We make household appliances and mould our own plastics. Our self-emptying, mop-washing dock is ready; we now need the robot vacuum and mop that works from it.

1. 300,000 a year, at a factory cost of 150 euros or less.
2. Our mould tools take two side slides at most, and our line has no station for adjusting mechanisms by hand.
3. It must pass under furniture 90 mm off the floor and through 400 mm gaps with its moving parts drawn in (bristles may stick out). Mass 4 kg at most.
4. 14.4 V lithium-ion battery, rated power 75 W, one hour of cleaning at that power.
5. Speed 0.3 m/s; it crosses 15 mm door sills.
6. Suction 20 kPa with the inlet blocked. It holds 150 ml of dust and 50 ml of water.
7. It mops up to a wall on its right while the body keeps 5 mm off, and sweeps to within 10 mm of a square corner when the body touches both walls.
8. On rugs the wet pads are held 8 mm clear of floor level.
9. Whatever reaches past the body gives way to a 5 N push and comes back.
10. The user takes out dust container, pads and brushes without tools.
11. Indoors, 5 to 40 °C, with hair, grit and water; an hour a day for three years. IEC 60335-2-2 applies.
12. The dock fixes these places, measured from the robot's middle and the floor:
   - Rear: two charging contacts, 24 x 10 mm, centres 87 mm apart and 63.5 mm up, 20 V 2 A, with an infrared homing beam between them.
   - Rear: water nozzle on the centre line, 37.5 mm up; two locating pegs, 11 to 32 mm to each side, 31 to 44 mm up.
   - Left flank: dust nozzle over an opening of about 21 x 35 mm, centred 55 mm behind the middle and 44 mm up.
   - Wash tray for two spinning 134 mm pads, 67 mm to each side and 89 mm behind the middle. It drains spilt water.

# The design

**1. What the limits add up to**
- I plan for 3.25 kg, or 32 N, shared by two driven wheels, a front caster, the pads and the roller. Each tyre carries about 6.7 N.
- On a 15 mm sill, a 70 mm wheel has a lever of √(35² − 20²) = 29 mm, so it needs 6.7 x 29 = 0.19 N m.
- An hour at 75 W takes 75 Wh. Eight 18650 cells give 14.4 x 6.4 = 92 Wh, or 74 minutes. Four cells would give 37.

**2. Seeing ahead under a 90 mm bed**
A lidar turret gives an all-round view, but the scanner is 12.4 mm high. On a 79.5 mm top it reaches 92 mm. I put it in the nose, behind a slot in the bumper, with the camera above. The robot is 81 mm high. The price is that it sees only the front half of the room and must turn to see the rest.

**3. Packing round the dock's ports**
- The pads take the rear corners, so the fan stands between their drives and the water tank curves behind it, next to the dock's nozzle.
- The bin lies ahead of the fan and reaches toward the left flank, where a short channel meets the dust nozzle.
- The battery lies across the front, with the main board on its roof.
- A full tank and bin with lifted pads unload the caster. A 30 x 30 x 23 mm sintered steel block under the front deck, about 0.14 kg, puts weight back. The 4 kg limit allows it.

**4. Wheels that drop but do not lift the body**
- The gearbox is itself the suspension arm, 55.5 mm long, with the motor on its pivot, so the leads hardly move.
- Three spur stages, 12:46, 12:50 and 12:44, give 58.6:1. The motor's 7 mN m becomes 0.41 N m, about 0.32 after losses, against the 0.19 needed with the pads down.
- At a 1 N m peak the last mesh carries 1,000 / 17.6 = 57 N. Over 6.4 mm of face at module 0.8 that is about 45 MPa, below acetal's yield of some 65. Fatigue of the warm teeth is still to be worked out.
- The output runs in a 688 ball bearing and a journal in the cover.
- The spring gives about 5 N at the tyre, less than the 6.7 N it carries. The arms therefore rest on their top stops and the body keeps its height. Over an edge they drop 25 mm.

**5. One motor to spin and lift each pad**
- Separate lift motors would add two motors, drivers and leads, which the cost aim rules out. I use the spin motor's two directions.
- Forward, a lug on the output gear drives a cross pin in the spindle. Backward, a felt ring holds the spindle while the pin climbs a ramp, 9 mm in 225°.
- The ramp needs about 5 N x 7.2 mm x 0.55 = 20 N mm. The felt, squeezed by a garter spring, holds about 30.
- The pads use the wheels' first three gears, so three moulds make twelve gears per robot.

**6. Reaching the wall and the corner**
- With both pads at the dock's spacing, a strip of at least 42 mm along the wall stays dry. A pad fixed further out would miss the dock's tray, and would reach 217 mm from the middle, too far to turn in a 400 mm gap.
- So the right pad swings on a post, 52 mm from its spindle, through 58°. Its fringe then reaches 7 mm past the bumper.
- The side brush rides on an arm curved about its own pivot, so that it passes through a narrow notch in the bumper. Out, its bristles end about 3 mm short of the corner; drawn in, they would miss by over 20.
- Gear motors push both arms out only through torsion springs. Pushed square to its arm, the pad yields at 48 to 99 N mm / 52 = 0.9 to 1.9 N, the brush at 36 to 50 / 35 = 1 to 1.4 N.
- The pad's spring is of 1 mm wire. With 1.2 mm, a push from the right would need 205 / 43 = 4.8 N and leave 0.2 N for friction. Driving ahead drags the pad inward on a lever of 21 mm, by some 1.7 x 21 = 36 N mm at half its 3.4 N load, so the spring still holds it out. Pushed in while it stands still, the pad can stay there, as its drag of at least 1.7 x 52 = 88 N mm beats the spring's last 48. It needs its spin to come back.
- Swings end on solid stops, found by motor current. A lift runs for a set time: at the ramp's top the pin meets the lug, and the felt slips. There is no switch to set on the line.

**7. Roller, air and dust**
- The roller's housing floats on trunnions, and its weight keeps the vanes on the floor. Two stages, 8:1, give about 1,190 rpm.
- Air passes a rubber bellows, the bin, a pleated filter and a 25 kPa blower, and leaves by slots in the left flank.
- A 2 mm rubber flap on the bin's side spans a 14 mm wide port. The fan sucks it shut and the dock sucks it open.

**8. Water without a level sensor**
A standpipe vents the tank and lets any excess run into the wash tray. A pump with two outlets feeds both pads. The right drip point lies 40 mm from the pad's axis at both ends of its swing, inside the pad's 42 mm dish.

**9. Shapes that two slides can release**
The bumper's slides form the lidar slot and the side window. Its top edge turns inward; a second inward edge below would lock the core in. The lower strips are therefore separate and welded on.

**10. Bought parts, leads and hoses**
- Motors, blower, lidar, camera, pump, battery, filter, pads, bristles, bearings and screws are bought. The drive motors are brushed, for cost.
- Leads have slack at every moving arm. The 3.3 V button and receiver leads and the pump's have a finer plug pitch, so they don't fit the 5 V or motor sockets.
- The charger's lead has a three-way plug with an empty middle, too wide for the roller's two-way socket. If both had the same plug, no test would catch a swap after a repair, and the dock's 20 V could reach the pack past its charger.
- The charger works without the controller and watches the pack's temperature.

**Making**
- Shell, chassis, bin and brackets: moulded ABS, with drafted walls.
- Wheel, mop and roller gearboxes: moulded glass-filled PA6, which swells less in damp than plain PA6. Side brush arm: plain PA6.
- Gears and spindles: moulded acetal, running on steel pins, in plain bores or in ball bearings.
- Tank: PP, two mouldings welded together.
- Vanes, brush hub and pad rims: moulded TPU.
- Gaskets, flaps and felts: die cut.
- Roller tube: sawn aluminium. Counterweight: pressed and sintered.

**Assembly and service**
1. Build the gearboxes, roller, tank, bin and top cover as units.
2. From below, fit counterweight, caster and brush arm to the chassis. Secure the arm from above with its sector, spring and dog, then fit sensors and roller housing from below.
3. From above, fit wheels, mop drives, swing motors, tank, pump, fan, lidar, camera and main board; plug in the leads.
4. Plug in the top cover, held above its seat, and screw it on from below. Slide on the bumper.
5. Fit the battery and bottom cover, then roller, guard, side brush, pads, bin and lid.

The lid and pads hold by magnets, the guard by finger latches, and the side brush pulls off. The battery is behind six screws.

**Check against the brief**
- Cost: not costed; to be priced at 300,000 a year before release. Shared gears, spin motors that also lift, and brushed motors serve it.
- Two slides, no adjusting: met. The top cover takes two (rear, left flank), as does the bumper (nose, right side), and the swings end on solid stops.
- Height: met, 81 mm. Gap: met, 353 mm over the bumper; the left pad reaches 178 mm from the middle.
- Mass: about 3.25 kg estimated, to be weighed.
- Rated power: to be tested in normal cleaning. At full suction the pack would give 6.6 A, or 95 W, so the controller measures the pack's current and voltage and slows the blower above 75 W, which is 5.2 A at 14.4 V but 4.5 A at a full pack's 16.8 V. Slowing the blower from 55 to 35 W is enough: 40 + 35 = 75 W.
- One hour at 75 W: met with a new pack, 74 minutes from the nominal capacity. At 80 % of it 59 minutes are left, so ageing over three years is to be tested. Ordinary cells sink that low after some 500 of the 1,095 charges, so the hour is missed within the three years. Two replacement packs would cure that, if the buyer agrees; they aren't planned in yet.
- Speed: met, 0.37 m/s at the drive's rated 600°/s.
- Sill: to be tested. The wheels' torque suffices: with the pads lifted a tyre can carry about 14 N and need 0.4 N m, above the rated 0.32 but below the 1 N m peak. The tyres also need a grip of 29 / 20 = 1.4, so their tread blocks must hook the edge. But 15 mm is more than the caster roller's 12 mm radius, so the nose must slide up on the belly's sloped rim, which takes grip and a run-up.
- Suction: to be tested, with leakage and within the 75 W. The blower alone gives 25 kPa at its full 55 W, but when the other loads take 95 - 55 = 40 W, only 35 are left for it. By the fan laws that gives 25 x (35 / 55)^(2/3) = 18.5 kPa, a miss unless the blower draws less when blocked. Its curve must show that, or the other loads must fall to 35 W.
- Dust: met when filled to the rim, about 200 ml. Only about 150 ml of that lies below the inlet's edge; dust above it can fall back when the fan stops. Water: met, about 65 ml.
- Wall: met, 7 mm. Corner: met, about 3 mm.
- Pad lift: 9 mm by the ramp; to be tested, as the felt must hold the spindle while it slides up through it. Its drag along the spindle, up to 30 / 6 = 5 N, could double the ramp's 20 N mm, so the slip must be worked out first.
- Yielding: met by the springs alone for a push square from the right, where the pad's lever shrinks to 43 mm and 99 / 43 = 2.3 N; friction comes on top and is to be tested, with 2.7 N left for it. The pad's return is missed while it stands still, by 88 against 48 N mm; the controller must spin it whenever it is out, and its return is then to be tested too. Missed for a push from straight ahead on the brush arm or from behind on the pad, which holds them out. The cure, arms that also slide on their pivots, costs parts and room; their travel, their springs and a drive that stays in mesh have still to be worked out. Or would the buyer accept a controller that draws in both before turning, the brush also before driving ahead and the pad before backing?
- Tool-free removal: met, no screw holds these parts.
- Dock places: met for contacts (87 mm apart, 63.5 up), nozzle (37.5 up), dust opening (21.5 x 35 mm) and pads. Open for the pegs: their ports are 21 x 13 mm, the pegs' own size, and must be widened.
- Life, climate and IEC 60335-2-2: to be tested.

Weak spots still open:
- The felt rubs whenever a pad spins, 0.03 N m x 18.8 rad/s = 0.57 W. An aluminium spacer spreads the heat, but in a 40 °C room the acetal spindle comes near its limit. Its temperature must be worked out, or the spindle made of metal.
- The caster keeps only about 1 N in the worst loading. If weighing shows less, the counterweight must grow.
- Several motor leads share one plug type with the speaker and the drop and power switches, so the end-of-line test must catch a swap. After a repair it can't, so they need plugs that differ.

**Stiff arms**
The model that follows doesn't have the sliding arms. Its release waits for them, or for the buyer's answer.

design.py (build123d, millimetres) builds the pieces and their assembly, and ends with product, the parts list, where each made piece names the folder of its shop programs. Its other words: bodies: what moves as one, the first standing still; joins: how the copies of a body hold; joints: a tree, each at 0 in the pose drawn; stops: copies that meet at the end of a range; couples: gears, screws, belts and cables; rolls: how it runs on the floor; springs: their two ends; cables: drawn only; order: each copy with the way it comes from, and how far; show: about six seconds of the product at work; along: threaded on before the wire is fixed; yearly: how many are made in a year; spec: the ratings, loads, sizes and flows of such a product; drives: what moves each axis. Part 1 of 5:

FILE: design.py
"""Robot vacuum and mop, 353 x 351 x 81, without its dock. The nose points to -y, the robot's left is +x."""
import math

from build123d import *


# ---- moulding and fasteners
WALL, DRAFT = 2, 0.6
PILOT, CLEAR = 2.3, 3.2  # for 2.9 thread-forming screws
SMALL_PILOT, SMALL_CLEAR = 1.7, 2.4  # for 2.2 thread-forming screws
SIDES = (1, -1)  # left, right


def polar(radius, angle, centre=(0, 0)):
    return centre[0] + radius * math.cos(math.radians(angle)), centre[1] + radius * math.sin(math.radians(angle))


def bearing_to(a, b):
    return math.degrees(math.atan2(b[1] - a[1], b[0] - a[0]))


def meeting(a, to_a, b, to_b):
    """The point at these distances from a and b, to the right of the line a-b."""
    apart = math.dist(a, b)
    return polar(to_a, bearing_to(a, b) - math.degrees(math.acos((to_a**2 + apart**2 - to_b**2) / (2 * to_a * apart))), a)


def both(*points):
    return [(side * x, y) for x, y in points for side in SIDES]


# ---- skin; angles round the body count from the nose, positive to the left
NOSE = -90
HEIGHT, TOP, SKIRT, BELLY = 81, 79.5, 20, 10
SHELL_R, SHELL_WALL, PLATEAU_R, LEDGE, LEDGE_R, SHELL_END = 175.3, 2.8, 150, 75, 165, 7.5
LID_X, LID_Y, LID_CORNER, LID_T, WELL, SCOOP = 112, (-43, 74), 28, 2.6, 74.5, 11
MAGNETS, MAGNET_SEAT = both((98, 12)), 6.1
BUTTON_AT, SPOKE, BUTTON_BOARD_Z, BUTTON_BOARD_D, BUTTON_BOARD_T = (0, -95), 39, 71, 42, 1.2
SPOKES = (90, 210, 330)
BUTTON_SCREWS = [polar(16, a + 60, BUTTON_AT) for a in SPOKES]
STRIP_X, STRIP_Z, PLATE_ANGLE, PLATE_W, PLATE_H, PLATE_T, PLATE_R = 62, (54, 73), 14.5, 24, 10, 0.4, 174.6
PLATE_GRIP, PLATE_TAB = 3, 2.2
RECEIVER, RECEIVER_Y, ELECTRODE_D = (26, 10, 9), 171.2, 10  # dock receiver behind the strip, touch electrode under the button
PORT_Z, PORT_D, PORT_X = 37.5, 14, (11, 32)
BUMPER_R, BUMPER_WALL, LIP_R, LIP_TOP, FLANGE_R, FLANGE_Z, BUMP = 174.5, 2.5, 176.5, 25.5, 160.5, 76.6, 4
SLOT_ANGLES, SLOT_Z, CAMERA_ANGLE, CAMERA_CUT = (-35.5, 65), (39.5, 59), 23, 70.5
WINDOW_ANGLE, WINDOW_W, WINDOW_Z = -77.8, 43, (33.5, 66)
NOTCH_ANGLE, NOTCH_TOP, NOTCH_W = -46.4, 36.5, (41, 28)
RUNNERS, RUNNER_SPOTS = {"long": (-36, 89), "short": (-54.5, -89)}, (-68, -22, 22, 45, 68)
BUMP_SPRING_X, BUMP_SPRING_Y, BUMP_SPRING_D, BUMP_SPRING_Z, BUMP_PEG, BUMP_FLAG_X, BUMP_SWITCH_Y = 70, (-151, -134), 5, 24.6, (81, -138), 90, -127
BUFFER_X, BUFFER_R = (20, 28, 77, 83), BUMPER_R - BUMPER_WALL - 0.07
BELLY_R, BELLY_RIM, BELLY_END, RAMP_START = 146, (167, 17.6), 40, 20
BELLY_SCREWS = both((63, -125), (92, -61), (141, 29))
BELLY_SEAT = 16.9
CLIFFS = [(17, 157), (-17, 157), (78, 160), (-78, 160)]
CLIFF_W, CLIFF_D, CLIFF_Z = 28, 8, (16, 25.2)
CARPET_AT, CARPET_D = (-48, -122.5), 13

DECK, FRONT_DECK, DECK_T, DECK_STEP, DECK_R, REAR_R, APRON = 28, 38.5, 2.8, -70.5, 165, 171.5, 22.3
BATTERY_X, BATTERY_Y, BATTERY_Z, BAY_ROOF = 68, (-102, -65), (12, 51.6), 55
WEIGHT_AT, WEIGHT_W, WEIGHT_H = (42, -120.8), 30, 23  # counterweight under the front deck, beside the caster
WELLS, WELL_TOP = both((80, -100), (155, 35), (46, 131)), 62
RECESS_Y, RECESS_TOP, GRILLE_ENDS, PILLARS, PILLAR_Z = -118, 72, ((80, -118), (118, -102)), both((75, -144)), 40
LIDAR_AT, CAMERA_FACE, CAMERA_Z, CAMERA_SCREWS = (0, -141), -165.5, (51.5, 68), both((27, -124))
LIDAR_SCREWS = [polar(22, a, LIDAR_AT) for a in (0, 180, 130)]
SPEAKER_Y, SPEAKER_D, LOUVRE_X, EDGE_FOOT = 16.5, 28, -5, (156.5, -21)
EDGE_BACK, EDGE_RIB_Y, EDGE_RIB_T, EDGE_RIB_STEPS = 163, 16, 2.2, ((156.4, 43.5), (158.6, 60))  # two ribs behind the edge sensor's plate; each step's inner radius and top
RECESS_LOUVRES = (31, 47), (41, 44.2, 47.4), (13, 1.6)  # columns, rows, size
SKID_X, SKID_Y, SKID_Z = 7, (134, 147, 166), 13.5
BOARD_X, BOARD_Y, BOARD_Z, BOARD_T, BOARD_SCREWS = 72, (-112, -36), 59, 1.6, both((56, -99), (56, -57))
CORE_AT, CORE_SIZE = (6, -58.5), (36, 24)
POWER_AT, POWER_PITCH = (-80, -16), 28
PLUGS = {  # on the main board
    "speaker": (66, -93), "left side cliff": (66, -84), "left drop": (66, -75), "left wheel": (66, -63),
    "brush swing": (-66, -105), "brush": (-66, -97), "edge sensor": (-66, -87), "right side cliff": (-66, -76.5), "right drop": (-66, -68), "right wheel": (-66, -56.5),
    "left bumper": (56, -107), "left front cliff": (46, -107), "lidar": (35, -107), "camera": (22, -106), "right bumper": (-55, -107), "right front cliff": (-45, -107), "carpet": (-35, -107),
    "right pad": (-60, -64.5), "pad swing": (-60, -72), "power switch": (-60, -79.5), "dock receiver": (-60, -89), "pump": (54, -41), "left pad": (63, -41), "button": (22, -82),
    "charger": (-66.5, -42.5), "fan": (-52.9, -45), "battery": (-38.3, -45), "roller": (38, -42.5),
}
PLUG_HEIGHT, SIDE_PLUGS = 8, {"battery": 10.5, "fan": 10.5, "charger": 6.1, "roller": 6.1}  # mated heights: upright JST PH, and side-entry VH and XH under the lid's well
PLUG_TURNS = {plug: 180 if plug in SIDE_PLUGS else 90 * (x > 65 or x < -59) for plug, (x, _) in PLUGS.items()}
ZH_PLUGS = ("pump", "button", "dock receiver")  # upright JST ZH: the pump's lead fits no motor's socket, and the four-way 3.3 V leads no 5 V one
PLUG_PITCH = {"battery": 3.96, "fan": 3.96, "charger": 2.5, "roller": 2.5} | dict.fromkeys(ZH_PLUGS, 1.5)  # the JST PH have 2
PLUG_CONTACTS = {"wheel": 6, "fan": 4, "button": 4, "lidar": 4, "sensor": 4, "receiver": 4, "battery": 3, "charger": 3, "carpet": 3, "cliff": 3, "bumper": 3}  # by kind; the rest have two. The charger's middle one is empty: it makes the plug too wide for the roller's socket
BUTTON_PLUG = polar(14, SPOKES[0], BUTTON_AT)
RISERS, BATTERY_LEAD, LEAD_WINDOW, LEAD_SLOT_X = both((78.2, -110.4)), (-38, -70.5), (15, 11), 21  # each opening passes the plugs of its leads

# ---- gears: (module, teeth of the pinion, teeth of the wheel)
STAGES = ((0.5, 12, 46), (0.6, 12, 50), (0.8, 12, 44))
ROLLER_STAGES = ((0.8, 12, 46), (0.8, 12, 25))
BRUSH_STAGE, SWING_STAGE = (0.8, 12, 16), (0.8, 12, 40)
BACKLASH, PIN_D, PIN_L, PIN_START = 0.14, 2.5, 18, -1.5
CASE_FLOOR, CASE_DEPTH, CASE_WALL, COVER_T, PIN_BOSS = 2.5, 13.4, 1.8, 1.8, 17.5
MOTOR_SHAFT, MOTOR_BOSS, MOTOR_SCREW = 2.3, 10, 8
SHAFT_D, SHAFT_HEX, SECTOR_T, PAD_SECTOR_T, OUTPUT_Z = 8, 6.8, 3.8, 6.5, (1, 7.4)
# heights of a cluster's wheel, pinion and hub
FIRST_Z, SECOND_Z, CLUSTER_Z = ((1.7, 5.5), (5.5, 12.3), (0.7, 12.5)), ((8.1, 11.9), (0.9, 8.1), (0.7, 12.5)), ((6, 9.8), (0.9, 6), (0.7, 10.2))


def centres(stage):
    return stage[0] * (stage[1] + stage[2]) / 2


def ratio(stage):
    return stage[2] / stage[1]


# ---- wheels
TRACK, TYRE_D, TYRE_W, RIM_D, TREAD_BLOCKS, DROP = 230, 70, 22, 60, 18, 25
WHEEL_TRAIN = [(sum(map(centres, STAGES[:k])), 0) for k in range(4)]
ARM, ARM_X, PIVOT_Z = WHEEL_TRAIN[3][0], 129.8, 44.2
ARM_TILT = math.degrees(math.asin((PIVOT_Z - TYRE_D / 2) / ARM))
TYRE_Z = TRACK / 2 - ARM_X  # the tyre's middle, along the gearbox's z
PIVOT_Y = -ARM * math.cos(math.radians(ARM_TILT))
ARM_DROP = round(math.degrees(math.asin((PIVOT_Z - TYRE_D / 2 + DROP) / ARM)) - ARM_TILT, 1)
NOSE_R, OUTPUT_R, SLEEVE_D, ARM_SCREWS, SPRING_EYE = 13.5, 21, 32, [(-10, 0), (40, 17.6), (40, -17.6)], (-6.2, 23.6)
ARM_LEAN = math.radians(ARM_TILT + ARM_DROP) + math.asin((OUTPUT_R - NOSE_R) / ARM)
LANE_Y = PIVOT_Y + ((PIVOT_Z - DECK) * math.cos(ARM_LEAN) - NOSE_R - 1.2) / math.sin(ARM_LEAN)  # the deck's edge, clear of the dropped arm
STOP_D, STOP_UP, DROPPED = 5, 11, math.radians(ARM_TILT + ARM_DROP)  # the peg that the dropped arm lands on
STOP_ALONG = (PIVOT_Z - DECK - STOP_D / 2 + STOP_UP * math.cos(DROPPED)) / math.sin(DROPPED)
TYRE_LANE, ARM_LANE, INNER_SADDLE, OUTER_SADDLE = (102.8, 127), 147.8, (124.4, 127), (147.8, 150.5)
BRACKET_Z, BRACKET_SCREWS, BRACKET_TOP = 61.5, [(138, -74.5), (151.5, 8), (134, 29)], 76.1
DROP_SWITCH_AT, DROP_CAM_R, DROP_CAM_TURN = (133, PIVOT_Y - 1), 15, 16  # the cam lets the switch go in the last quarter of the drop
DROP_SWITCH_TOP = PIVOT_Z + DROP_CAM_R + 8.3
SPRING_X, SPRING_Y, SPRING_Z, SPRING_D = 143.9, (-55.7, 23.5), 68.5, 7  # the hooks bear in the arm's eye and behind the bracket's post
CASTER_AT, CASTER_R, CASTER_TOP, CASTER_TRAIL, CASTER_D, CASTER_W, AXLE_BORE, STEM_D = (0, -132), 24.5, 28.5, 9.5, 24, 21.6, 2.95, 4
STEM_HEAD, STEM_L, STEM_GROOVE = (6.5, 1.3), 14, (3.2, 12.1, 12.75)  # groove for a DIN 6799 3.2 clip

# ---- roller; places in its side view are (y, z)
ROLLER_AT, ROLLER_D, ROLLER_X, TUBE_D, TUBE_WALL, SLEEVE_R, VANE_TWIST, VANES = (-25, 19), 38, 74.2, 16, 1, 10.5, 55, 4
VANE_START = 180 / VANES - VANE_TWIST / 2
FLOAT_AT, FLOAT, SAG, FLOAT_ARM, FLOAT_SADDLE, TRUNNION_BORE = (-66, 16), 8.4, 3.8, (77, 80), (80.4, 83.4), 2.4  # the roller rises 6 and sinks 2.7, so that its weight bends the vanes on the floor
HOUSING_X, HOUSING_R, HOUSING_Z, CHIMNEY_X, CHIMNEY_Y, CHIMNEY_TOP = 82, 20.7, 8, 26, (-24, 2), 43
ROLLER_MOTOR_AT = (-4.6, 49.8)
ROLLER_TRAIN = [ROLLER_MOTOR_AT, meeting(ROLLER_AT, centres(ROLLER_STAGES[1]), ROLLER_MOTOR_AT, centres(ROLLER_STAGES[0])), ROLLER_AT]
ROLLER_BOX_X, ROLLER_BOX_DEPTH, ROLLER_BOX_EARS = 84.5, 10.8, [(9, 12), (-27, 50)]
ROLLER_BOX_SCREWS = [polar(22.2, a, ROLLER_TRAIN[1]) for a in (0, 100, 160)]
GUARD_X, GUARD_Y, GUARD_Z, MOUTH_Y, LATCH_X, LATCH_Y, LATCH_W, LATCH_TOP = 100, (-50, 19.3), (3, 11.5), (-42, -9), 49, 7.4, 10, 20
TAB_W, TAB_T, SEAL_Y, LATCH_T = 8, 1.2, (-47.3, 3.9), 1.5  # tabs at the guard's front edge, and the wall that closes it to the housing

# ---- side brush
BRUSH_PIVOT, BRUSH_ARM, BRUSH_ANGLE, BRUSH_SWING, BRUSH_ARM_Z, NECK = (-138, -86), 35, -55, 40, (24.5, 35), 9
IDLER_STEP = 2 * math.degrees(math.asin(BRUSH_STAGE[0] * BRUSH_STAGE[2] / 2 / BRUSH_ARM))
BRUSH_TURNS = [BRUSH_ANGLE + k * IDLER_STEP for k in range(3)] + [BRUSH_ANGLE + 2 * IDLER_STEP + 2 * math.degrees(math.asin(centres(BRUSH_STAGE) / 2 / BRUSH_ARM))]
BRUSH_TRAIN = [polar(BRUSH_ARM, a, BRUSH_PIVOT) for a in BRUSH_TURNS]
BRUSH_AT, BRUSH_GEAR_Z, BRUSH_HUB_D, BRUSH_HUB_Z, BRUSH_HEX = BRUSH_TRAIN[0], (26.6, 30.4), 22, (15, 21), 5
BRUSH_SCREWS = [polar(25, 12, BRUSH_PIVOT), polar(45, 8, BRUSH_PIVOT)]
WAIST_SCREWS = [meeting(a, 9.7, b, 9.7) for a, b in (BRUSH_TRAIN[:2], BRUSH_TRAIN[1::-1])]  # countersunk, either side of the last mesh: they take the pull on the brush
SUNK_HEAD, SUNK_DEPTH = 3.8, 1.1  # ISO 7050 2.2
PRONGS = [[(2, -5, 17.4), (-6, -12.8, 13.3), (-22, -12.8, 6)], [(-2, -3, 17.2), (-7, -8, 13.4), (-15, -7.8, 9.2)]]
TUFT_D, TUFT_L, TUFT_BEND, TUFT_HOLE, TUFT_DIPS = 3.4, (44, 36), 130, (3.3, 3), (12, 19)  # left free, the tips lie 3 below the floor
TUFT_WAYS = [(*polar(1, heading), -math.tan(math.radians(dip))) for heading, dip in zip((166, 145), TUFT_DIPS)]
BRUSH_SECTOR, BRUSH_PINION_WAY, BRUSH_SWING_Z = 10, -10, 47.8
BRUSH_BOSS, BRUSH_SECTOR_Z, DOG_Z, DOG_HEX, FINGER_R, FINGER_D = (11.4, 45), (38.8, 47.2), (54.4, 57.4), 6.4, 10.3, 3
FINGER_HALF = math.degrees(math.asin(FINGER_D / 2 / FINGER_R))
FINGER_AT, BRUSH_PEG, BRUSH_PEG_D = polar(FINGER_R, -BRUSH_SWING / 2), polar(11, -36.5), 2.6  # on the sector
MICRO_SCREW, MICRO_EAR, MICRO_PLATE = 4.5, 14, 1.4  # N20 gear motor

# ---- mops
PAD_AT, PAD_D, PAD_TOP, PAD_RIM_R, PAD_DISH, PAD_LIFT, PAD_BLOCKS, PAD_HEX = (67, 89), 134, 8, (57, 63.5), 42, 9, 14, 7
PAD_ARM, PAD_IN, PAD_SWING, LEFT_MOP_WAY = 52, 56, 58, 48
PAD_PIVOT = polar(-PAD_ARM, PAD_IN, (-PAD_AT[0], PAD_AT[1]))
PAD_OUT = polar(PAD_ARM, PAD_IN + PAD_SWING, PAD_PIVOT)
MOP_LUGS = [polar(PAD_ARM, LEFT_MOP_WAY, PAD_AT), PAD_PIVOT]
MOP_SECOND = (centres(STAGES[2]), 0)
MOP_FIRST = polar(centres(STAGES[1]), -77, MOP_SECOND)
MOP_TRAIN = [polar(centres(STAGES[0]), -135, MOP_FIRST), MOP_FIRST, MOP_SECOND, (0, 0)]
MOP_Z, MOP_SCREWS, MOP_POST, MOP_TUBE, MOP_BOSS, TOWER_TOP = 45.9, [(41.5, -9), (-3, -24.5), (-8, 20.3)], 6.6, 9.8, 23.8, 73.5
SPINDLE_D, SPINDLE_BORE, SPINDLE_Z, SPRING_PILOT, CROSS_PIN_Z, MOP_SPRING_D, MAGNET_Z = 12, 6.7, (15, 52), 2, 49, 10, 24.5
PAD_MAGNET_D, PAD_MAGNET_L = 4, 6  # in the pad's stem, unlike pole toward the spindle's magnet
PAD_MAGNET_Z = MAGNET_Z - PAD_MAGNET_L - 0.05
CAM_D, CAM_TURN, CAM_SINK = 18, 225, -75  # the ramp runs on 3 mm below the floor, so that the spring presses the pad
FELT_D, FELT_T, FELT_SINK, GARTER, THRUST_T = 17.6, 3, 3.6, 1.5, 0.5
PAD_SECTOR, PAD_PINION_WAY, PAD_SWING_Z, PAD_DOG_R, PAD_DOG_D, PAD_PEG_D = -18, -47, 42, 13.5, 4.4, 3
MOP_WAY = PAD_IN + PAD_SWING + 180 - PAD_SECTOR  # the right mop's x, on its sector
MOP_COLUMN = polar(math.dist((PAD_ARM, 0), MOP_SCREWS[0]), MOP_WAY + bearing_to((PAD_ARM, 0), MOP_SCREWS[0]))
PAD_DOG = meeting(MOP_COLUMN, PAD_DOG_D / 2 + 2.42, (0, 0), PAD_DOG_R)  # it bears on that screw column of the mop case
PAD_STOP = polar(PAD_DOG_R, PAD_SECTOR + bearing_to((0, 0), PAD_DOG) + 2 * math.degrees(math.asin((PAD_DOG_D + 0.08) / 2 / PAD_DOG_R)), PAD_PIVOT)
SWINGS = [(BRUSH_PIVOT, BRUSH_PINION_WAY, BRUSH_SWING_Z), (PAD_PIVOT, PAD_PINION_WAY, PAD_SWING_Z)]
SWING_PINIONS = [polar(centres(SWING_STAGE), way, pivot) for pivot, way, _ in SWINGS]
SWING_POSTS = [[polar(MICRO_EAR, way + turn, at) for turn in (90, -90)] for at, (_, way, _) in zip(SWING_PINIONS, SWINGS)]

# ---- air and water
BIN_X, BIN_Y, BIN_TOP, BIN_WALL, BIN_NOSE, NOSE_FLOOR = (-52, 84), (14, 63), 70, 1.8, (30, -27), 59
SHELF_X, SHELF_Z, BELLOWS_BULGE, NOZZLE_D, NOZZLE_END = 34, (55.4, 57.6), 5.5, (10, 6), 171.8
OUTLET_X, OUTLET_Z, FILTER_X, FILTER_Y, FILTER_FOAM = 22, (34, 42.5), 38, (49, 57.7), 4
DUST_AT, DUST_WAY, DUST_W, DUST_Z, DUST_DOOR, DUST_PORT_Y, FLAP_PORT = (85.6, 46.5), 6.3, 18, (32, 60), 71, (44.5, 66), (14, 34, 55)  # the dock empties the bin through the left flank
FLAP_T = 2  # stiff enough to span its port when the inlet is blocked
DUCT_END_R = 171.2  # ducts end just inside the shell
COVER_Z, HOOK_W, HOOK_Z = BIN_TOP + 1, 10, 60.5  # the cover lies on 1.5 mm of foam, squeezed to 1
HOOKS, THUMB_TAB = [((-39, BIN_Y[1]), 90), ((66, BIN_Y[1]), 90), ((0, BIN_NOSE[1]), 270)], 7  # two at the rear that the cover tilts about, and the latch
FINGER_WELLS, FINGER_WELL, FINGER_FLOOR = [(-38, 32), (45, 32)], (16, 24), 59.5
FAN_AT, FAN_D, FAN_Z, DUCT_X, DUCT_Y, DUCT_TOP = (0, 107), 66, (45.6, 71.5), 26, 64.4, 44
FAN_SCREWS = [polar(37.5, a, FAN_AT) for a in (35, 145, 215)]
EXHAUST_X, EXHAUST_Y, EXHAUST_Z, EXHAUST_FLARE, EXHAUST_BORE, EXHAUST_SCREW = 44, (100.6, 122.1), (53.5, 70), 12.4, ((102.9, 120.4), (55.7, 67.8)), (91, 139)
LOUVRES = (103, 119), (55.3, 60, 64.7), (14, 3.3)  # columns, rows and size of the exhaust's slots in the shell
TANK_R, TANK_ANGLE, TANK_TOP, TANK_BARB = (145, 169.5), 30, 53, polar(152, 68)
TANK_SCREWS, OVERFLOW, OVERFLOW_D, SPIGOT = both((14, 139.5)), polar(157, 112), (5.2, 2.8), (3.4, 1.5)  # spigots for 2.5 x 4 hose
PUMP_AT, PUMP_WAY, PUMP_EARS, PUMP_SPIGOTS, DRIPS = (126.5, 90), 15, 23, [(0, -3), (-5, -13), (5, -13)], [(96, 62.5), (-89.5, 122)]
PUMP_SCREWS = [polar(side * PUMP_EARS, PUMP_WAY + 90, PUMP_AT) for side in SIDES]


# ---------------------------------------------------------------- sketches and features
def outline(*points):
    """A closed outline through (x, y) or (x, y, corner radius)."""
    with BuildSketch() as sketch:
        Polygon(*[p[:2] for p in points], align=None)
        for p in points:
            if len(p) > 2 and p[2]:
                fillet(sketch.vertices().sort_by_distance((p[0], p[1], 0))[0], p[2])
    return sketch.sketch


def rect(x0, x1, y0, y1, r=0):
    (x0, x1), (y0, y1) = sorted((x0, x1)), sorted((y0, y1))
    return outline((x0, y0, r), (x1, y0, r), (x1, y1, r), (x0, y1, r))


def oblong(at, w, h, r=0, angle=0):
    return Pos(*at) * Rot(0, 0, angle) * rect(-w / 2, w / 2, -h / 2, h / 2, r)


def disc(d, *places):
    with BuildSketch() as sketch:
        with Locations(*(places or [(0, 0)])):
            Circle(d / 2)
    return sketch.sketch


def hexagon(flats, at=(0, 0), angle=0):
    return outline(*[polar(flats / math.sqrt(3), angle + 60 * k, at) for k in range(6)])


def belt(*circles, grow=0):
    """The outline of a band drawn round circles (centre, radius), listed anticlockwise."""
    pairs = list(zip(circles, circles[1:] + circles[:1]))
    ways = [bearing_to(a, b) - math.degrees(math.acos((ra - rb) / math.dist(a, b))) for (a, ra), (b, rb) in pairs]
    with BuildSketch() as sketch:
        with BuildLine():
            for k, ((a, ra), (b, rb)) in enumerate(pairs):
                turn = (ways[k] - ways[k - 1]) % 360
                ThreePointArc(*[polar(ra + grow, ways[k - 1] + turn * f, a) for f in (0, 0.5, 1)])
                Line(polar(ra + grow, ways[k], a), polar(rb + grow, ways[k], b))
        make_face()
    return sketch.sketch


def band(r0, r1, a0, a1, centre=(0, 0), corner=0):
    with BuildSketch() as sketch:
        with BuildLine():
            for r in (r0, r1):
                ThreePointArc(*[polar(r, a, centre) for a in (a0, (a0 + a1) / 2, a1)])
            for a in (a0, a1):
                Line(polar(r0, a, centre), polar(r1, a, centre))
        make_face()
        if corner:
            fillet(sketch.vertices(), corner)
    return sketch.sketch


def arc_slot(radius, half, a0, a1, centre):
    with BuildSketch() as sketch:
        SlotArc(Edge.make_three_point_arc(*[(*polar(radius, a, centre), 0) for a in (a0, (a0 + a1) / 2, a1)]), 2 * half)
    return sketch.sketch


def rib(a, b, thick=WALL):
    return belt((a, thick / 2), (b, thick / 2))


def round_body(angle):
    """Turns what is drawn along +x to this angle from the nose."""
    return Rot(0, 0, NOSE + angle)


def prism(sketches, z0, z1, draft=DRAFT, on=Plane.XY):
    """Solids from z0 to z1 that narrow toward z1."""
    solids = []
    for sketch in sketches if isinstance(sketches, list) else [sketches]:
        for face in sketch.faces():
            solid = Solid.extrude(Pos(0, 0, z0) * face, (0, 0, z1 - z0))
            if draft:
                walls = [f for f in solid.faces() if abs(f.normal_at().Z) < 0.5]
                solid = solid.draft(walls, Plane((0, 0, z0), z_dir=(0, 0, z1 - z0)), draft)
            solids.append(on.location * solid)
    return solids


def pad(sketches, z0, z1, draft=DRAFT, on=Plane.XY):
    add(prism(sketches, z0, z1, draft, on))


def pocket(sketches, z0, z1, draft=DRAFT, on=Plane.XY):
    add(prism(sketches, z0, z1, draft, on), mode=Mode.SUBTRACT)


def pierce(sketches, z0, z1, on=Plane.XY):
    pocket(sketches, z0, z1, 0, on)


def seat(d, mouth, floor, *places):
    """A bore that grips over its last 3 mm, behind a tapered mouth."""
    land = floor + math.copysign(3, mouth - floor)
    pierce(disc(d, *places), mouth, floor)
    pocket(disc(d + 0.16 * abs(mouth - land), *places), mouth, land, 4)


def spun(profile, a0=0, a1=360, at=(0, 0)):
    """A profile of (radius, z) points turned about an upright axis."""
    return Pos(*at) * Rot(0, 0, a0) * Solid.revolve(Plane.XZ.location * outline(*profile).face(), a1 - a0, Axis.Z)


def lead_in(d, z, way, *places, size=0.4):
    """Chamfers the mouths of holes that run from z along +z (way 1) or -z (way -1)."""
    add([spun([(0, z - way), (d / 2 + size, z - way), (d / 2 + size, z), (d / 2 - 0.1, z + way * (size + 0.1)), (0, z + way * (size + 0.1))], at=at) for at in places or [(0, 0)]], mode=Mode.SUBTRACT)


SIDE_VIEW = Plane.YZ  # sketch in (y, z), depth along x
REAR_VIEW = Plane.XZ  # sketch in (x, z), depth along -y


def teeth(module, count):
    """Involute spur teeth, 20 degrees; the first points along +x."""
    pitch = module * count / 2
    base, tip, root = pitch * math.cos(math.radians(20)), pitch + module, pitch - 1.25 * module

    def half(r):
        involute = lambda a: math.tan(a) - a
        return math.degrees((math.pi * module - BACKLASH) / 4 / pitch + involute(math.radians(20)) - involute(math.acos(min(base / r, 1))))

    start, edges = max(base, root), []
    radii = (start, (start + tip) / 2, tip)
    for k in range(count):
        at = lambda r, side, tooth=k: (*polar(r, 360 * tooth / count + side * half(r)), 0)
        edges += [Edge.make_three_point_arc(*[at(r, side) for r in radii]) for side in SIDES]
        edges += [Edge.make_line(at(tip, -1), at(tip, 1)), Edge.make_line(at(root, 1), at(root, -1, k + 1))]
        if root < base:
            edges += [Edge.make_line(at(root, side), at(start, side)) for side in SIDES]
    return Sketch([Face(Wire(edges))])


def meshed(driver, turn, follower, z1, z2):
    """The angle at which a gear of z2 teeth meshes with one of z1 that stands at this turn."""
    way = bearing_to(driver, follower)
    return way + 180 + (way - turn) * z1 / z2 + 180 / z2


def train_turns(train, stages):
    turns = [0]
    for a, b, (_, z1, z2) in zip(train, train[1:], stages):
        turns.append(meshed(a, turns[-1], b, z1, z2))
    return turns


# ---------------------------------------------------------------- skin
def lid_outline(grow=0):
    return rect(-LID_X - grow, LID_X + grow, LID_Y[0] - grow, LID_Y[1] + grow, LID_CORNER + grow)


def spokes(grow=0):
    tip, root = 5.5 + grow, 6.6 + grow
    points = []
    for a in SPOKES:
        end = polar(SPOKE + grow, a, BUTTON_AT)
        points += [(*polar(tip, a - 90, end), tip - 0.8), (*polar(tip, a + 90, end), tip - 0.8), (*polar(root / math.sin(math.radians(60)), a + 60, BUTTON_AT), 7)]
    return outline(*points)


def bin_outline(grow=0):
    (x0, x1), (y0, y1), (nose_x, nose_y) = BIN_X, BIN_Y, BIN_NOSE
    r = 6 + grow
    return outline((x0 - grow, y1 + grow, r), (x0 - grow, y0 - grow, r), (-nose_x - grow, y0 - grow), (-nose_x - grow, nose_y - grow, r), (nose_x + grow, nose_y - grow, r), (nose_x + grow, y0 - grow), (x1 + grow, y0 - grow, r), (x1 + grow, y1 + grow, r))


def crown(inset):
    """The top cover as a solid drum, or the room in it."""
    drum = spun([(0, SKIRT - inset), (SHELL_R - inset, SKIRT - inset), (SHELL_R - 1 - inset, TOP - 2 - inset, 0.5 if inset else 1.2), (140, TOP - inset, 600), (0, TOP - inset)], 270, 630)
    with BuildSketch() as plateau:
        Circle(PLATEAU_R + 8.5)
        add(outline((-230, 220), (-230, 33), (-140, -21), (140, -21), (230, 33), (230, 220)))
        fillet([v for v in plateau.vertices() if v.Y < 0], 7)
    slope = prism(plateau.sketch, TOP - 8.5 - inset * math.sqrt(2), TOP + 4, 45)[0]
    trough = prism(rect(-190, 190, -190, 30), LEDGE - inset, TOP + 1, 0)[0] - slope
    end, corner = SHELL_END + inset, 173.5 - inset
    ahead = outline((-200, -200), (200, -200), (200, end + 12), (corner + 5, end + 12), (corner, end, 5 - inset), (-corner, end, 5 - inset), (-corner - 5, end + 12), (-200, end + 12))
    return drum - trough - prism(ahead - disc(2 * (LEDGE_R - inset)), TOP + 2, SKIRT - 5, 1)[0]


def rear_openings():
    """Window of the charging strip, refill port and two locating ports."""
    ports = [rect(side * PORT_X[0], side * PORT_X[1], PORT_Z - 6.5, PORT_Z + 6.5, 3) for side in SIDES]
    return prism([rect(-STRIP_X, STRIP_X, *STRIP_Z, 2)], -176, -158, 1, REAR_VIEW) + prism([*ports, disc(PORT_D, (0, PORT_Z))], -176, -167, 1, REAR_VIEW)


def slots(columns, rows, size):
    return [rect(u, u + size[0], v, v + size[1], 0.3 * size[1]) for u in columns for v in rows]


def flank_openings():
    """Exhaust slots and dust port in the left flank."""
    wall = prism(disc(360) - disc(340), SKIRT, TOP, 0)[0]
    return [s & wall for s in prism(slots(*LOUVRES), 143, 104, 0.5, SIDE_VIEW) + prism(rect(*DUST_PORT_Y, DECK - 1.5, DUST_Z[1] + 1.5, 2), 171, 155, 1, SIDE_VIEW)]


def bumper_room():
    """The top cover's wall ends, in two steps, where the bumper begins."""
    return prism(rect(-200, 200, -200, -4.5), SKIRT - 1, LEDGE - SHELL_WALL) + prism(rect(-200, 200, -200, SHELL_END - 1.3), SKIRT - 1, 49)


def make_top_cover():
    under, floor = TOP - SHELL_WALL, WELL - WALL
    with BuildPart() as cover:
        add(crown(0))
        add(crown(SHELL_WALL), mode=Mode.SUBTRACT)
        add(bumper_room(), mode=Mode.SUBTRACT)
        # lid well, with the finger slope behind the lid
        pad(lid_outline(2.4), under + 0.5, floor, 1)
        add(Solid.extrude(Pos(0, 1.2, floor + 0.6) * rect(-LID_X - 1.4, LID_X + 1.4, 0, LID_Y[1], LID_CORNER + 1.4).face(), (0, SCOOP * 1.2, 4.8)))
        pocket(lid_outline(0.6), TOP + 1, WELL, 1)
        add(Solid.extrude(Pos(0, 0, TOP - 4) * rect(-LID_X + 0.4, LID_X - 0.4, 0, LID_Y[1], LID_CORNER).face(), (0, SCOOP * 1.25, 5)), mode=Mode.SUBTRACT)
        pierce(bin_outline(2.8) + at_hooks(0, THUMB_TAB + 1.5, HOOK_W + 6)[2], floor - 1, WELL + 1)
        pad(disc(9, *MAGNETS), floor, WELL - 4.5)
        pierce(disc(MAGNET_SEAT, *MAGNETS), WELL - 3, WELL)
        pierce([oblong(POWER_AT, 11, 5, 1), disc(2.3, *[(POWER_AT[0] + side * POWER_PITCH / 2, POWER_AT[1]) for side in SIDES])], floor, WELL)
        # button
        pierce(spokes(0.25), under - 1, TOP + 1)
        pad(disc(4.6, *BUTTON_SCREWS), under, BUTTON_BOARD_Z + BUTTON_BOARD_T)
        pocket(disc(SMALL_PILOT, *BUTTON_SCREWS), BUTTON_BOARD_Z + BUTTON_BOARD_T, TOP - 1.4)
        # ribs and screw bosses
        pad([*[rib((x, 92), (x, y), 1.4) for x, y in both((20, 138), (42, 118))], rib((-42, 92), (42, 92), 1.4), *[rib((x, -48), (x, y), 1.4) for x, y in both((44, -130), (92, -92))]], under + 0.2, under - 2)
        pad(disc(6.4, *WELLS), under + 0.2, WELL_TOP)
        pad([band(PAD_ARM - 0.7, PAD_ARM + 0.7, PAD_IN - 5, PAD_IN + PAD_SWING + 5, PAD_PIVOT), oblong(PAD_AT, 14, 1.4)], under + 0.2, TOWER_TOP + 0.15)  # hold the mop drives down against their springs
        add([spun([(171, SKIRT - 1), (SHELL_R - 1, SKIRT - 1), (SHELL_R - 1, SKIRT), (171, SKIRT + 4)], a - 18, a + 18) for a in (bearing_to((0, 0), at) for at in both(PAD_AT))], mode=Mode.SUBTRACT)  # room for the lifted pads
        pocket(disc(PILOT, *WELLS), WELL_TOP, under - 1.5)
        lead_in(PILOT, WELL_TOP, 1, *WELLS)
        pad(disc(5, *PILLARS), LEDGE - SHELL_WALL + 0.2, RECESS_TOP - 2.5)
        pierce(disc(2.3, *PILLARS), RECESS_TOP - 2.5, RECESS_TOP + 0.1)
        lead_in(2.3, RECESS_TOP - 2.5, 1, *PILLARS, size=0.3)
        add(rear_openings() + flank_openings(), mode=Mode.SUBTRACT)
    return cover.part


def make_lid():
    with BuildPart() as lid:
        pad(lid_outline(), WELL, TOP, 1)
        fillet(lid.faces().sort_by(Axis.Z)[-1].edges(), 0.5)
        pocket(lid_outline(-WALL), WELL, TOP - LID_T, 1)
        pad(disc(8.6, *MAGNETS), TOP - LID_T, WELL + 0.1)
        pierce(disc(MAGNET_SEAT, *MAGNETS), WELL, WELL + 3.1)
    return lid.part


def make_button_plate():
    under = TOP - SHELL_WALL
    with BuildPart() as plate:
        pad(spokes(1.8), under - 1.2, under, 1)
        pad(spokes(), under, TOP + 0.3, 1)
        chamfer(plate.faces().sort_by(Axis.Z)[-1].edges(), 0.3)
        pocket(spokes(-1.6), under - 1.2, under + 0.7, 1)
        pad(disc(3, *[polar(17, a, BUTTON_AT) for a in SPOKES]), under + 0.7, BUTTON_BOARD_Z + BUTTON_BOARD_T)
    return plate.part


def rim_window(a0, a1, z0, z1, flare, corner):
    """A window through the bumper's wall between two angles."""
    tool = spun([(170, z0 + 0.1), (177, z0 - 0.4), (177, z1 + 5 * flare), (170, z1 - 2 * flare)], NOSE + a0, NOSE + a1)
    return tool.fillet(corner, [e for e in tool.edges().filter_by(GeomType.LINE) if abs(e.tangent_at().Z) < 0.9])


def front_windows():
    return [rim_window(*SLOT_ANGLES, *SLOT_Z, 0.07, 2), rim_window(-CAMERA_ANGLE, CAMERA_ANGLE, 50, CAMERA_CUT, 0.9, 3.5)]


def side_window():
    frame = lambda grow, r: round_body(WINDOW_ANGLE) * SIDE_VIEW.offset(r).location * rect(-WINDOW_W / 2 - grow, WINDOW_W / 2 + grow, WINDOW_Z[0] - grow, WINDOW_Z[1] + grow, 2.5 + grow).face().outer_wire()
    return Solid.make_loft([frame(-1.4, 169), frame(3.5, 176)], ruled=True)


def notch(grow):
    (low, high), top = [w / 2 + grow for w in NOTCH_W], NOTCH_TOP + grow
    shape = outline((-low - 2, SKIRT - 5), (low + 2, SKIRT - 5), (high, top, 3 + grow), (-high, top, 3 + grow))
    return round_body(NOTCH_ANGLE) * prism(shape, 165, 180, 0, SIDE_VIEW)[0]


def bumper_ends():
    return prism([outline((side * 159, -13), (side * 163, -7.5, 6), (side * 172, -1.3), (side * 182, -1.3), (side * 182, 10), (side * 159, 10)) for side in SIDES], HEIGHT + 1, LIP_TOP + 1.6, 1)


def make_bumper():
    inner, ends = BUMPER_R - BUMPER_WALL, (NOSE - 90.6, NOSE + 90.6)
    lip = spun([(inner + 1, SKIRT), (LIP_R, SKIRT, 0.6), (LIP_R - 0.35, 42), (inner + 1, 42)], *ends)
    lip &= spun([(170, SKIRT - 1), (178, SKIRT - 1), (178, LIP_TOP - 1), (173, LIP_TOP + 2), (170, LIP_TOP + 2)]) + notch(3.5)
    with BuildPart() as bumper:
        add(spun([(inner + 0.1, SKIRT), (BUMPER_R + 0.1, SKIRT), (BUMPER_R - 1, HEIGHT, 0.7), (171.6, HEIGHT, 0.5), (170.6, FLANGE_Z + 2.2), (FLANGE_R + 0.1, FLANGE_Z + 2.2, 0.8), (FLANGE_R, FLANGE_Z), (inner - 0.9, FLANGE_Z)], *ends))
        add(lip)
        add(bumper_ends(), mode=Mode.SUBTRACT)
        add(spun([(170, SKIRT - 1), (inner + 1.5, SKIRT - 1), (inner + 1.4, SKIRT + WALL), (170, SKIRT + WALL)]), mode=Mode.SUBTRACT)  # seat of the lower strips
        pad([round_body(a) * rect(FLANGE_R + 0.8, 172.3, -0.7, 0.7) for a in (-70, -30, 30, 70)], FLANGE_Z + 0.2, LEDGE + 0.2)  # skids
        for tool in (*front_windows(), side_window(), notch(0)):
            add(tool, mode=Mode.SUBTRACT)
    return bumper.part


def bumper_strip(which):
    """The strip under the bumper's lip; the long one carries the guide slots, spring seats and switch flags."""
    top, front = SKIRT + WALL, BUMP_SPRING_Y[0]
    with BuildPart() as strip:
        pad(band(167.5, BUMPER_R - BUMPER_WALL + 1.35, *sorted(NOSE + a for a in RUNNERS[which])), SKIRT, top, 0)
        spots = [polar(170.4, NOSE + a) for a in RUNNER_SPOTS if min(RUNNERS[which]) < a < max(RUNNERS[which])]
        pierce(disc(3.8, *spots) - disc(1.8, *spots), SKIRT, SKIRT + 0.5)
        for side in SIDES if which == "long" else ():
            pad(outline((side * 65, -156.5), (side * 94, -141), (side * 94, -133.5, 2), (side * 65, -133.5, 2)), SKIRT, top, 0)
            pad([oblong((side * BUMP_SPRING_X, front - 1), 5.6, 2), rect(side * BUMP_FLAG_X - 0.6, side * BUMP_FLAG_X + 0.6, -142, -133.6)], top, 28.5)
            pad(rect(side * BUMP_FLAG_X - 0.6, side * BUMP_FLAG_X + 0.6, -134, BUMP_SWITCH_Y - 2.5), SKIRT, 28.5)
            pierce(belt(((side * BUMP_PEG[0], BUMP_PEG[1]), 2.15), ((side * BUMP_PEG[0], BUMP_PEG[1] - BUMP - 0.2), 2.15)).moved(Pos(0, -0.15)), SKIRT, top)
    return strip.part


def make_long_bumper_strip():
    return bumper_strip("long")


def make_short_bumper_strip():
    return bumper_strip("short")


def plate_place(side):
    """A charging plate's face lies on z = 0, its legs point to -z."""
    return Rot(0, 0, -side * PLATE_ANGLE) * Location(Plane((0, PLATE_R, sum(STRIP_Z) / 2), x_dir=(1, 0, 0), z_dir=(0, 1, 0)))

def make_charging_strip():
    """Of a dark grade that passes infrared: it is the dock receiver's window."""
    radius = lambda z, inset: SHELL_R - inset - (z - SKIRT + inset) / (TOP - 2 - SKIRT)
    ring = lambda a, b: spun([(radius(50, a), 50), (radius(50, b), 50), (radius(76, b), 76), (radius(76, a), 76)], 60, 120)
    middle, land = sum(STRIP_Z) / 2, PLATE_H / 2 - 2 * PLATE_T
    x = PLATE_R * math.sin(math.radians(PLATE_ANGLE))
    with BuildPart() as strip:
        add(ring(SHELL_WALL + 0.5, 0.1) & prism(rect(-STRIP_X + 0.3, STRIP_X - 0.3, STRIP_Z[0] + 0.3, STRIP_Z[1] - 0.3, 1.7), -159, -176, DRAFT, REAR_VIEW)[0])
        add(ring(SHELL_WALL + 1.4, SHELL_WALL) & prism(rect(-STRIP_X - 2.5, STRIP_X + 2.5, STRIP_Z[0] - 1.5, STRIP_Z[1] + 1.2, 2), -155, -176, DRAFT, REAR_VIEW)[0])
        for side in SIDES:
            add(plate_place(side) * prism(rect(-PLATE_W / 2 - 0.3, PLATE_W / 2 + 0.3, -land - 0.5, land + 0.5), -PLATE_T, 2, 0)[0], mode=Mode.SUBTRACT)
            behind = plate_place(side) * prism(rect(-20, 20, -20, 20), -PLATE_T - PLATE_GRIP, -15, 0)[0]
            add(behind & prism(rect(side * (x - 13.5), side * (x + 12.5), middle - land - 0.5, middle + land + 0.5), -158, -176, DRAFT, REAR_VIEW)[0], mode=Mode.SUBTRACT)
            pocket([rect(side * (x - 13.5), side * (x + 12.5), middle + way * land, middle + way * (land + 1.4)) for way in SIDES], -176, -160, DRAFT, REAR_VIEW)
        pad(oblong((0, middle), RECEIVER[0] + 3.2, RECEIVER[1] + 3.2, 1.5), -RECEIVER_Y, 6 - RECEIVER_Y, DRAFT, REAR_VIEW)
        pocket(oblong((0, middle), RECEIVER[0] + 0.04, RECEIVER[1] + 0.04), 6 - RECEIVER_Y, -RECEIVER_Y, 0.5, REAR_VIEW)
    return strip.part


def make_charging_plate():
    """Its legs pass through the strip and are folded over behind it."""
    w, t, back = PLATE_H / 2, PLATE_T, -2 * PLATE_T - PLATE_GRIP
    with BuildPart() as plate:
        pad(rect(-w, w, back, 0, 2 * t) - rect(t - w, w - t, back + t, -t, t) - rect(PLATE_TAB - w, w - PLATE_TAB, back - 1, back + 1), -PLATE_W / 2, PLATE_W / 2, 0, SIDE_VIEW)
    return plate.part


def belly(lift):
    """All that lies under the belly's surface, raised by lift: flat, coned at the rim, dished over the side brush, ramped at the rear."""
    slope = (BELLY_RIM[1] - BELLY) / (BELLY_RIM[0] - BELLY_R)
    cone = spun([(0, -20), (175, -20), (175, BELLY + slope * (175 - BELLY_R) + lift), (BELLY_R, BELLY + lift, 8), (0, BELLY + lift)], 90, 450)
    dish = spun([(0, -10), (50, -10), (50, BELLY - 1.5 + lift), (13, BRUSH_HUB_Z[1] + 0.5 + lift, 12), (0, BRUSH_HUB_Z[1] + 0.5 + lift)], 225, 585, BRUSH_AT)
    ramp = prism(outline((RAMP_START - 4, -10), (BELLY_END + 4, -10), (BELLY_END + 4, BELLY + 11.4 + lift), (RAMP_START - 4, BELLY - 1.9 + lift)), -180, 180, 0, SIDE_VIEW)[0]
    return cone + dish + ramp


def cliff_outlines(grow):
    return [round_body(a) * oblong((r, 0), CLIFF_D + 2 * grow, CLIFF_W + 2 * grow, 1 + grow) for a, r in CLIFFS]


def make_bottom_cover():
    plan = (disc(2 * BELLY_RIM[0]) & rect(-170, 170, -170, BELLY_END)) - outline(*[p for side in SIDES for p in [(side * TYRE_LANE[1], 60), (side * TYRE_LANE[1], 22.5), (side * 148.5, 22.5, 16), (side * 148.5, -48, 8), (side * (GUARD_X + 0.8), -48), (side * (GUARD_X + 0.8), GUARD_Y[0] - 1.2)][::side]])
    plan -= arc_slot(BRUSH_ARM, NECK + 0.4, BRUSH_ANGLE - BRUSH_SWING, BRUSH_ANGLE, BRUSH_PIVOT)
    inside = BELLY + WALL
    with BuildPart() as cover:
        add((prism(plan, 0, 30, 0)[0] & belly(WALL)) - belly(0))
        add([s - belly(1) for s in prism(disc(9.4, *BELLY_SCREWS), BELLY, BELLY_SEAT + 1.6, 1)])
        pocket(disc(6.4, *BELLY_SCREWS), BELLY - 1, BELLY_SEAT, 1)
        pierce([disc(CLEAR, *BELLY_SCREWS), disc(2 * CASTER_R + 2.5, CASTER_AT), disc(CARPET_D + 0.6, CARPET_AT), *cliff_outlines(0.6)], BELLY - 1, 25)
        pierce(rect(-56, 56, -98, -59, 2), BELLY, BELLY + 0.3)  # recess for the rating label
        # guide pegs of the bumper, props under its switches, and seats of the roller housing
        add([s - belly(1) for s in prism([rect(side * BUMP_PEG[0] - 4, side * BUMP_PEG[0] + 4, BUMP_PEG[1] - 2, BUMP_PEG[1] + 2) for side in SIDES], BELLY, SKIRT - 0.2)])
        add([s - belly(1) for s in prism([oblong(at, 2.2, 3) for at in both((BUMP_FLAG_X + 4, BUMP_SWITCH_Y))], BELLY, 23.8)])
        pad(disc(3.9, *both(BUMP_PEG)), SKIRT - 0.2, SKIRT + 2.8, 0)
        for side in SIDES:
            pad(rect(side * FLOAT_SADDLE[0], side * FLOAT_SADDLE[1], FLOAT_AT[0] - 2.8, FLOAT_AT[0] + 2.8), inside, FLOAT_AT[1] - 3.15, 0)
    return cover.part


def deck_outline():
    return disc(2 * DECK_R - 5) + (disc(2 * REAR_R) & rect(-180, 180, SHELL_END + 4, 180))


def battery_outline(grow):
    return rect(-BATTERY_X - grow, BATTERY_X + grow, BATTERY_Y[0] - grow, BATTERY_Y[1] + grow, 2 + grow)


def apron_gaps():
    """For the side brush's arm and for the bumper's spring seats and flags."""
    gaps = [gap for side in SIDES for gap in (rect(side * BUMP_SPRING_X - 3.6, side * BUMP_SPRING_X + 3.6, -156, -145.2), rect(side * BUMP_FLAG_X - 1.6, side * BUMP_FLAG_X + 1.6, -145, -132.5))]
    return prism(gaps, APRON - 1, 29.5) + prism(band(160, 170, NOSE - 62, NOSE - 37), APRON - 1, FRONT_DECK - DECK_T)


def under_shelf():
    return prism(outline((-40, DECK), (BIN_Y[0] - 5, DECK), (BIN_Y[0] - 5.2, 42), (-40, SHELF_Z[0])), -SHELF_X - 1, SHELF_X + 1, 0, SIDE_VIEW)[0]


def chimney(grow=0):
    return rect(-CHIMNEY_X - grow, CHIMNEY_X + grow, CHIMNEY_Y[0] - grow, CHIMNEY_Y[1] + grow, 5 + grow)


def throat():
    return chimney(-WALL)


def dust_way(half):
    """The dust channel's plan, from the bin's left end to the shell."""
    return Pos(*DUST_AT) * Rot(0, 0, DUST_WAY) * rect(-5, 100, -half, half) & rect(DUST_AT[0], 200, 0, 100) & disc(2 * DUCT_END_R)


def recess_louvres():
    return prism(slots(*RECESS_LOUVRES), 2 - RECESS_Y, -2 - RECESS_Y, 1, REAR_VIEW)


def skid(inset):
    """Between the pads, under the tail; or the room in it."""
    front, heel, end = SKID_Y
    side = outline((front + inset, DECK + inset), (front + inset + 0.3, SKID_Z + inset), (heel - inset / 3, SKID_Z + inset), (end - 3 * inset, DECK - DECK_T), (end - 3 * inset, DECK + inset))
    return prism(side, -20, 20, 0, SIDE_VIEW)[0] & prism(rect(inset - SKID_X, SKID_X - inset, front - 1, end + 1), DECK + inset, SKID_Z - 1, 1)[0]


def grille_place():
    """The middle of the grille's plate lies on z = 0 and its face looks along +z; y is up."""
    (x0, y0), (x1, y1) = GRILLE_ENDS
    return Location(Plane(((x0 + x1) / 2, (y0 + y1) / 2, FRONT_DECK), x_dir=(x1 - x0, y1 - y0, 0), z_dir=(y1 - y0, x0 - x1, 0)))
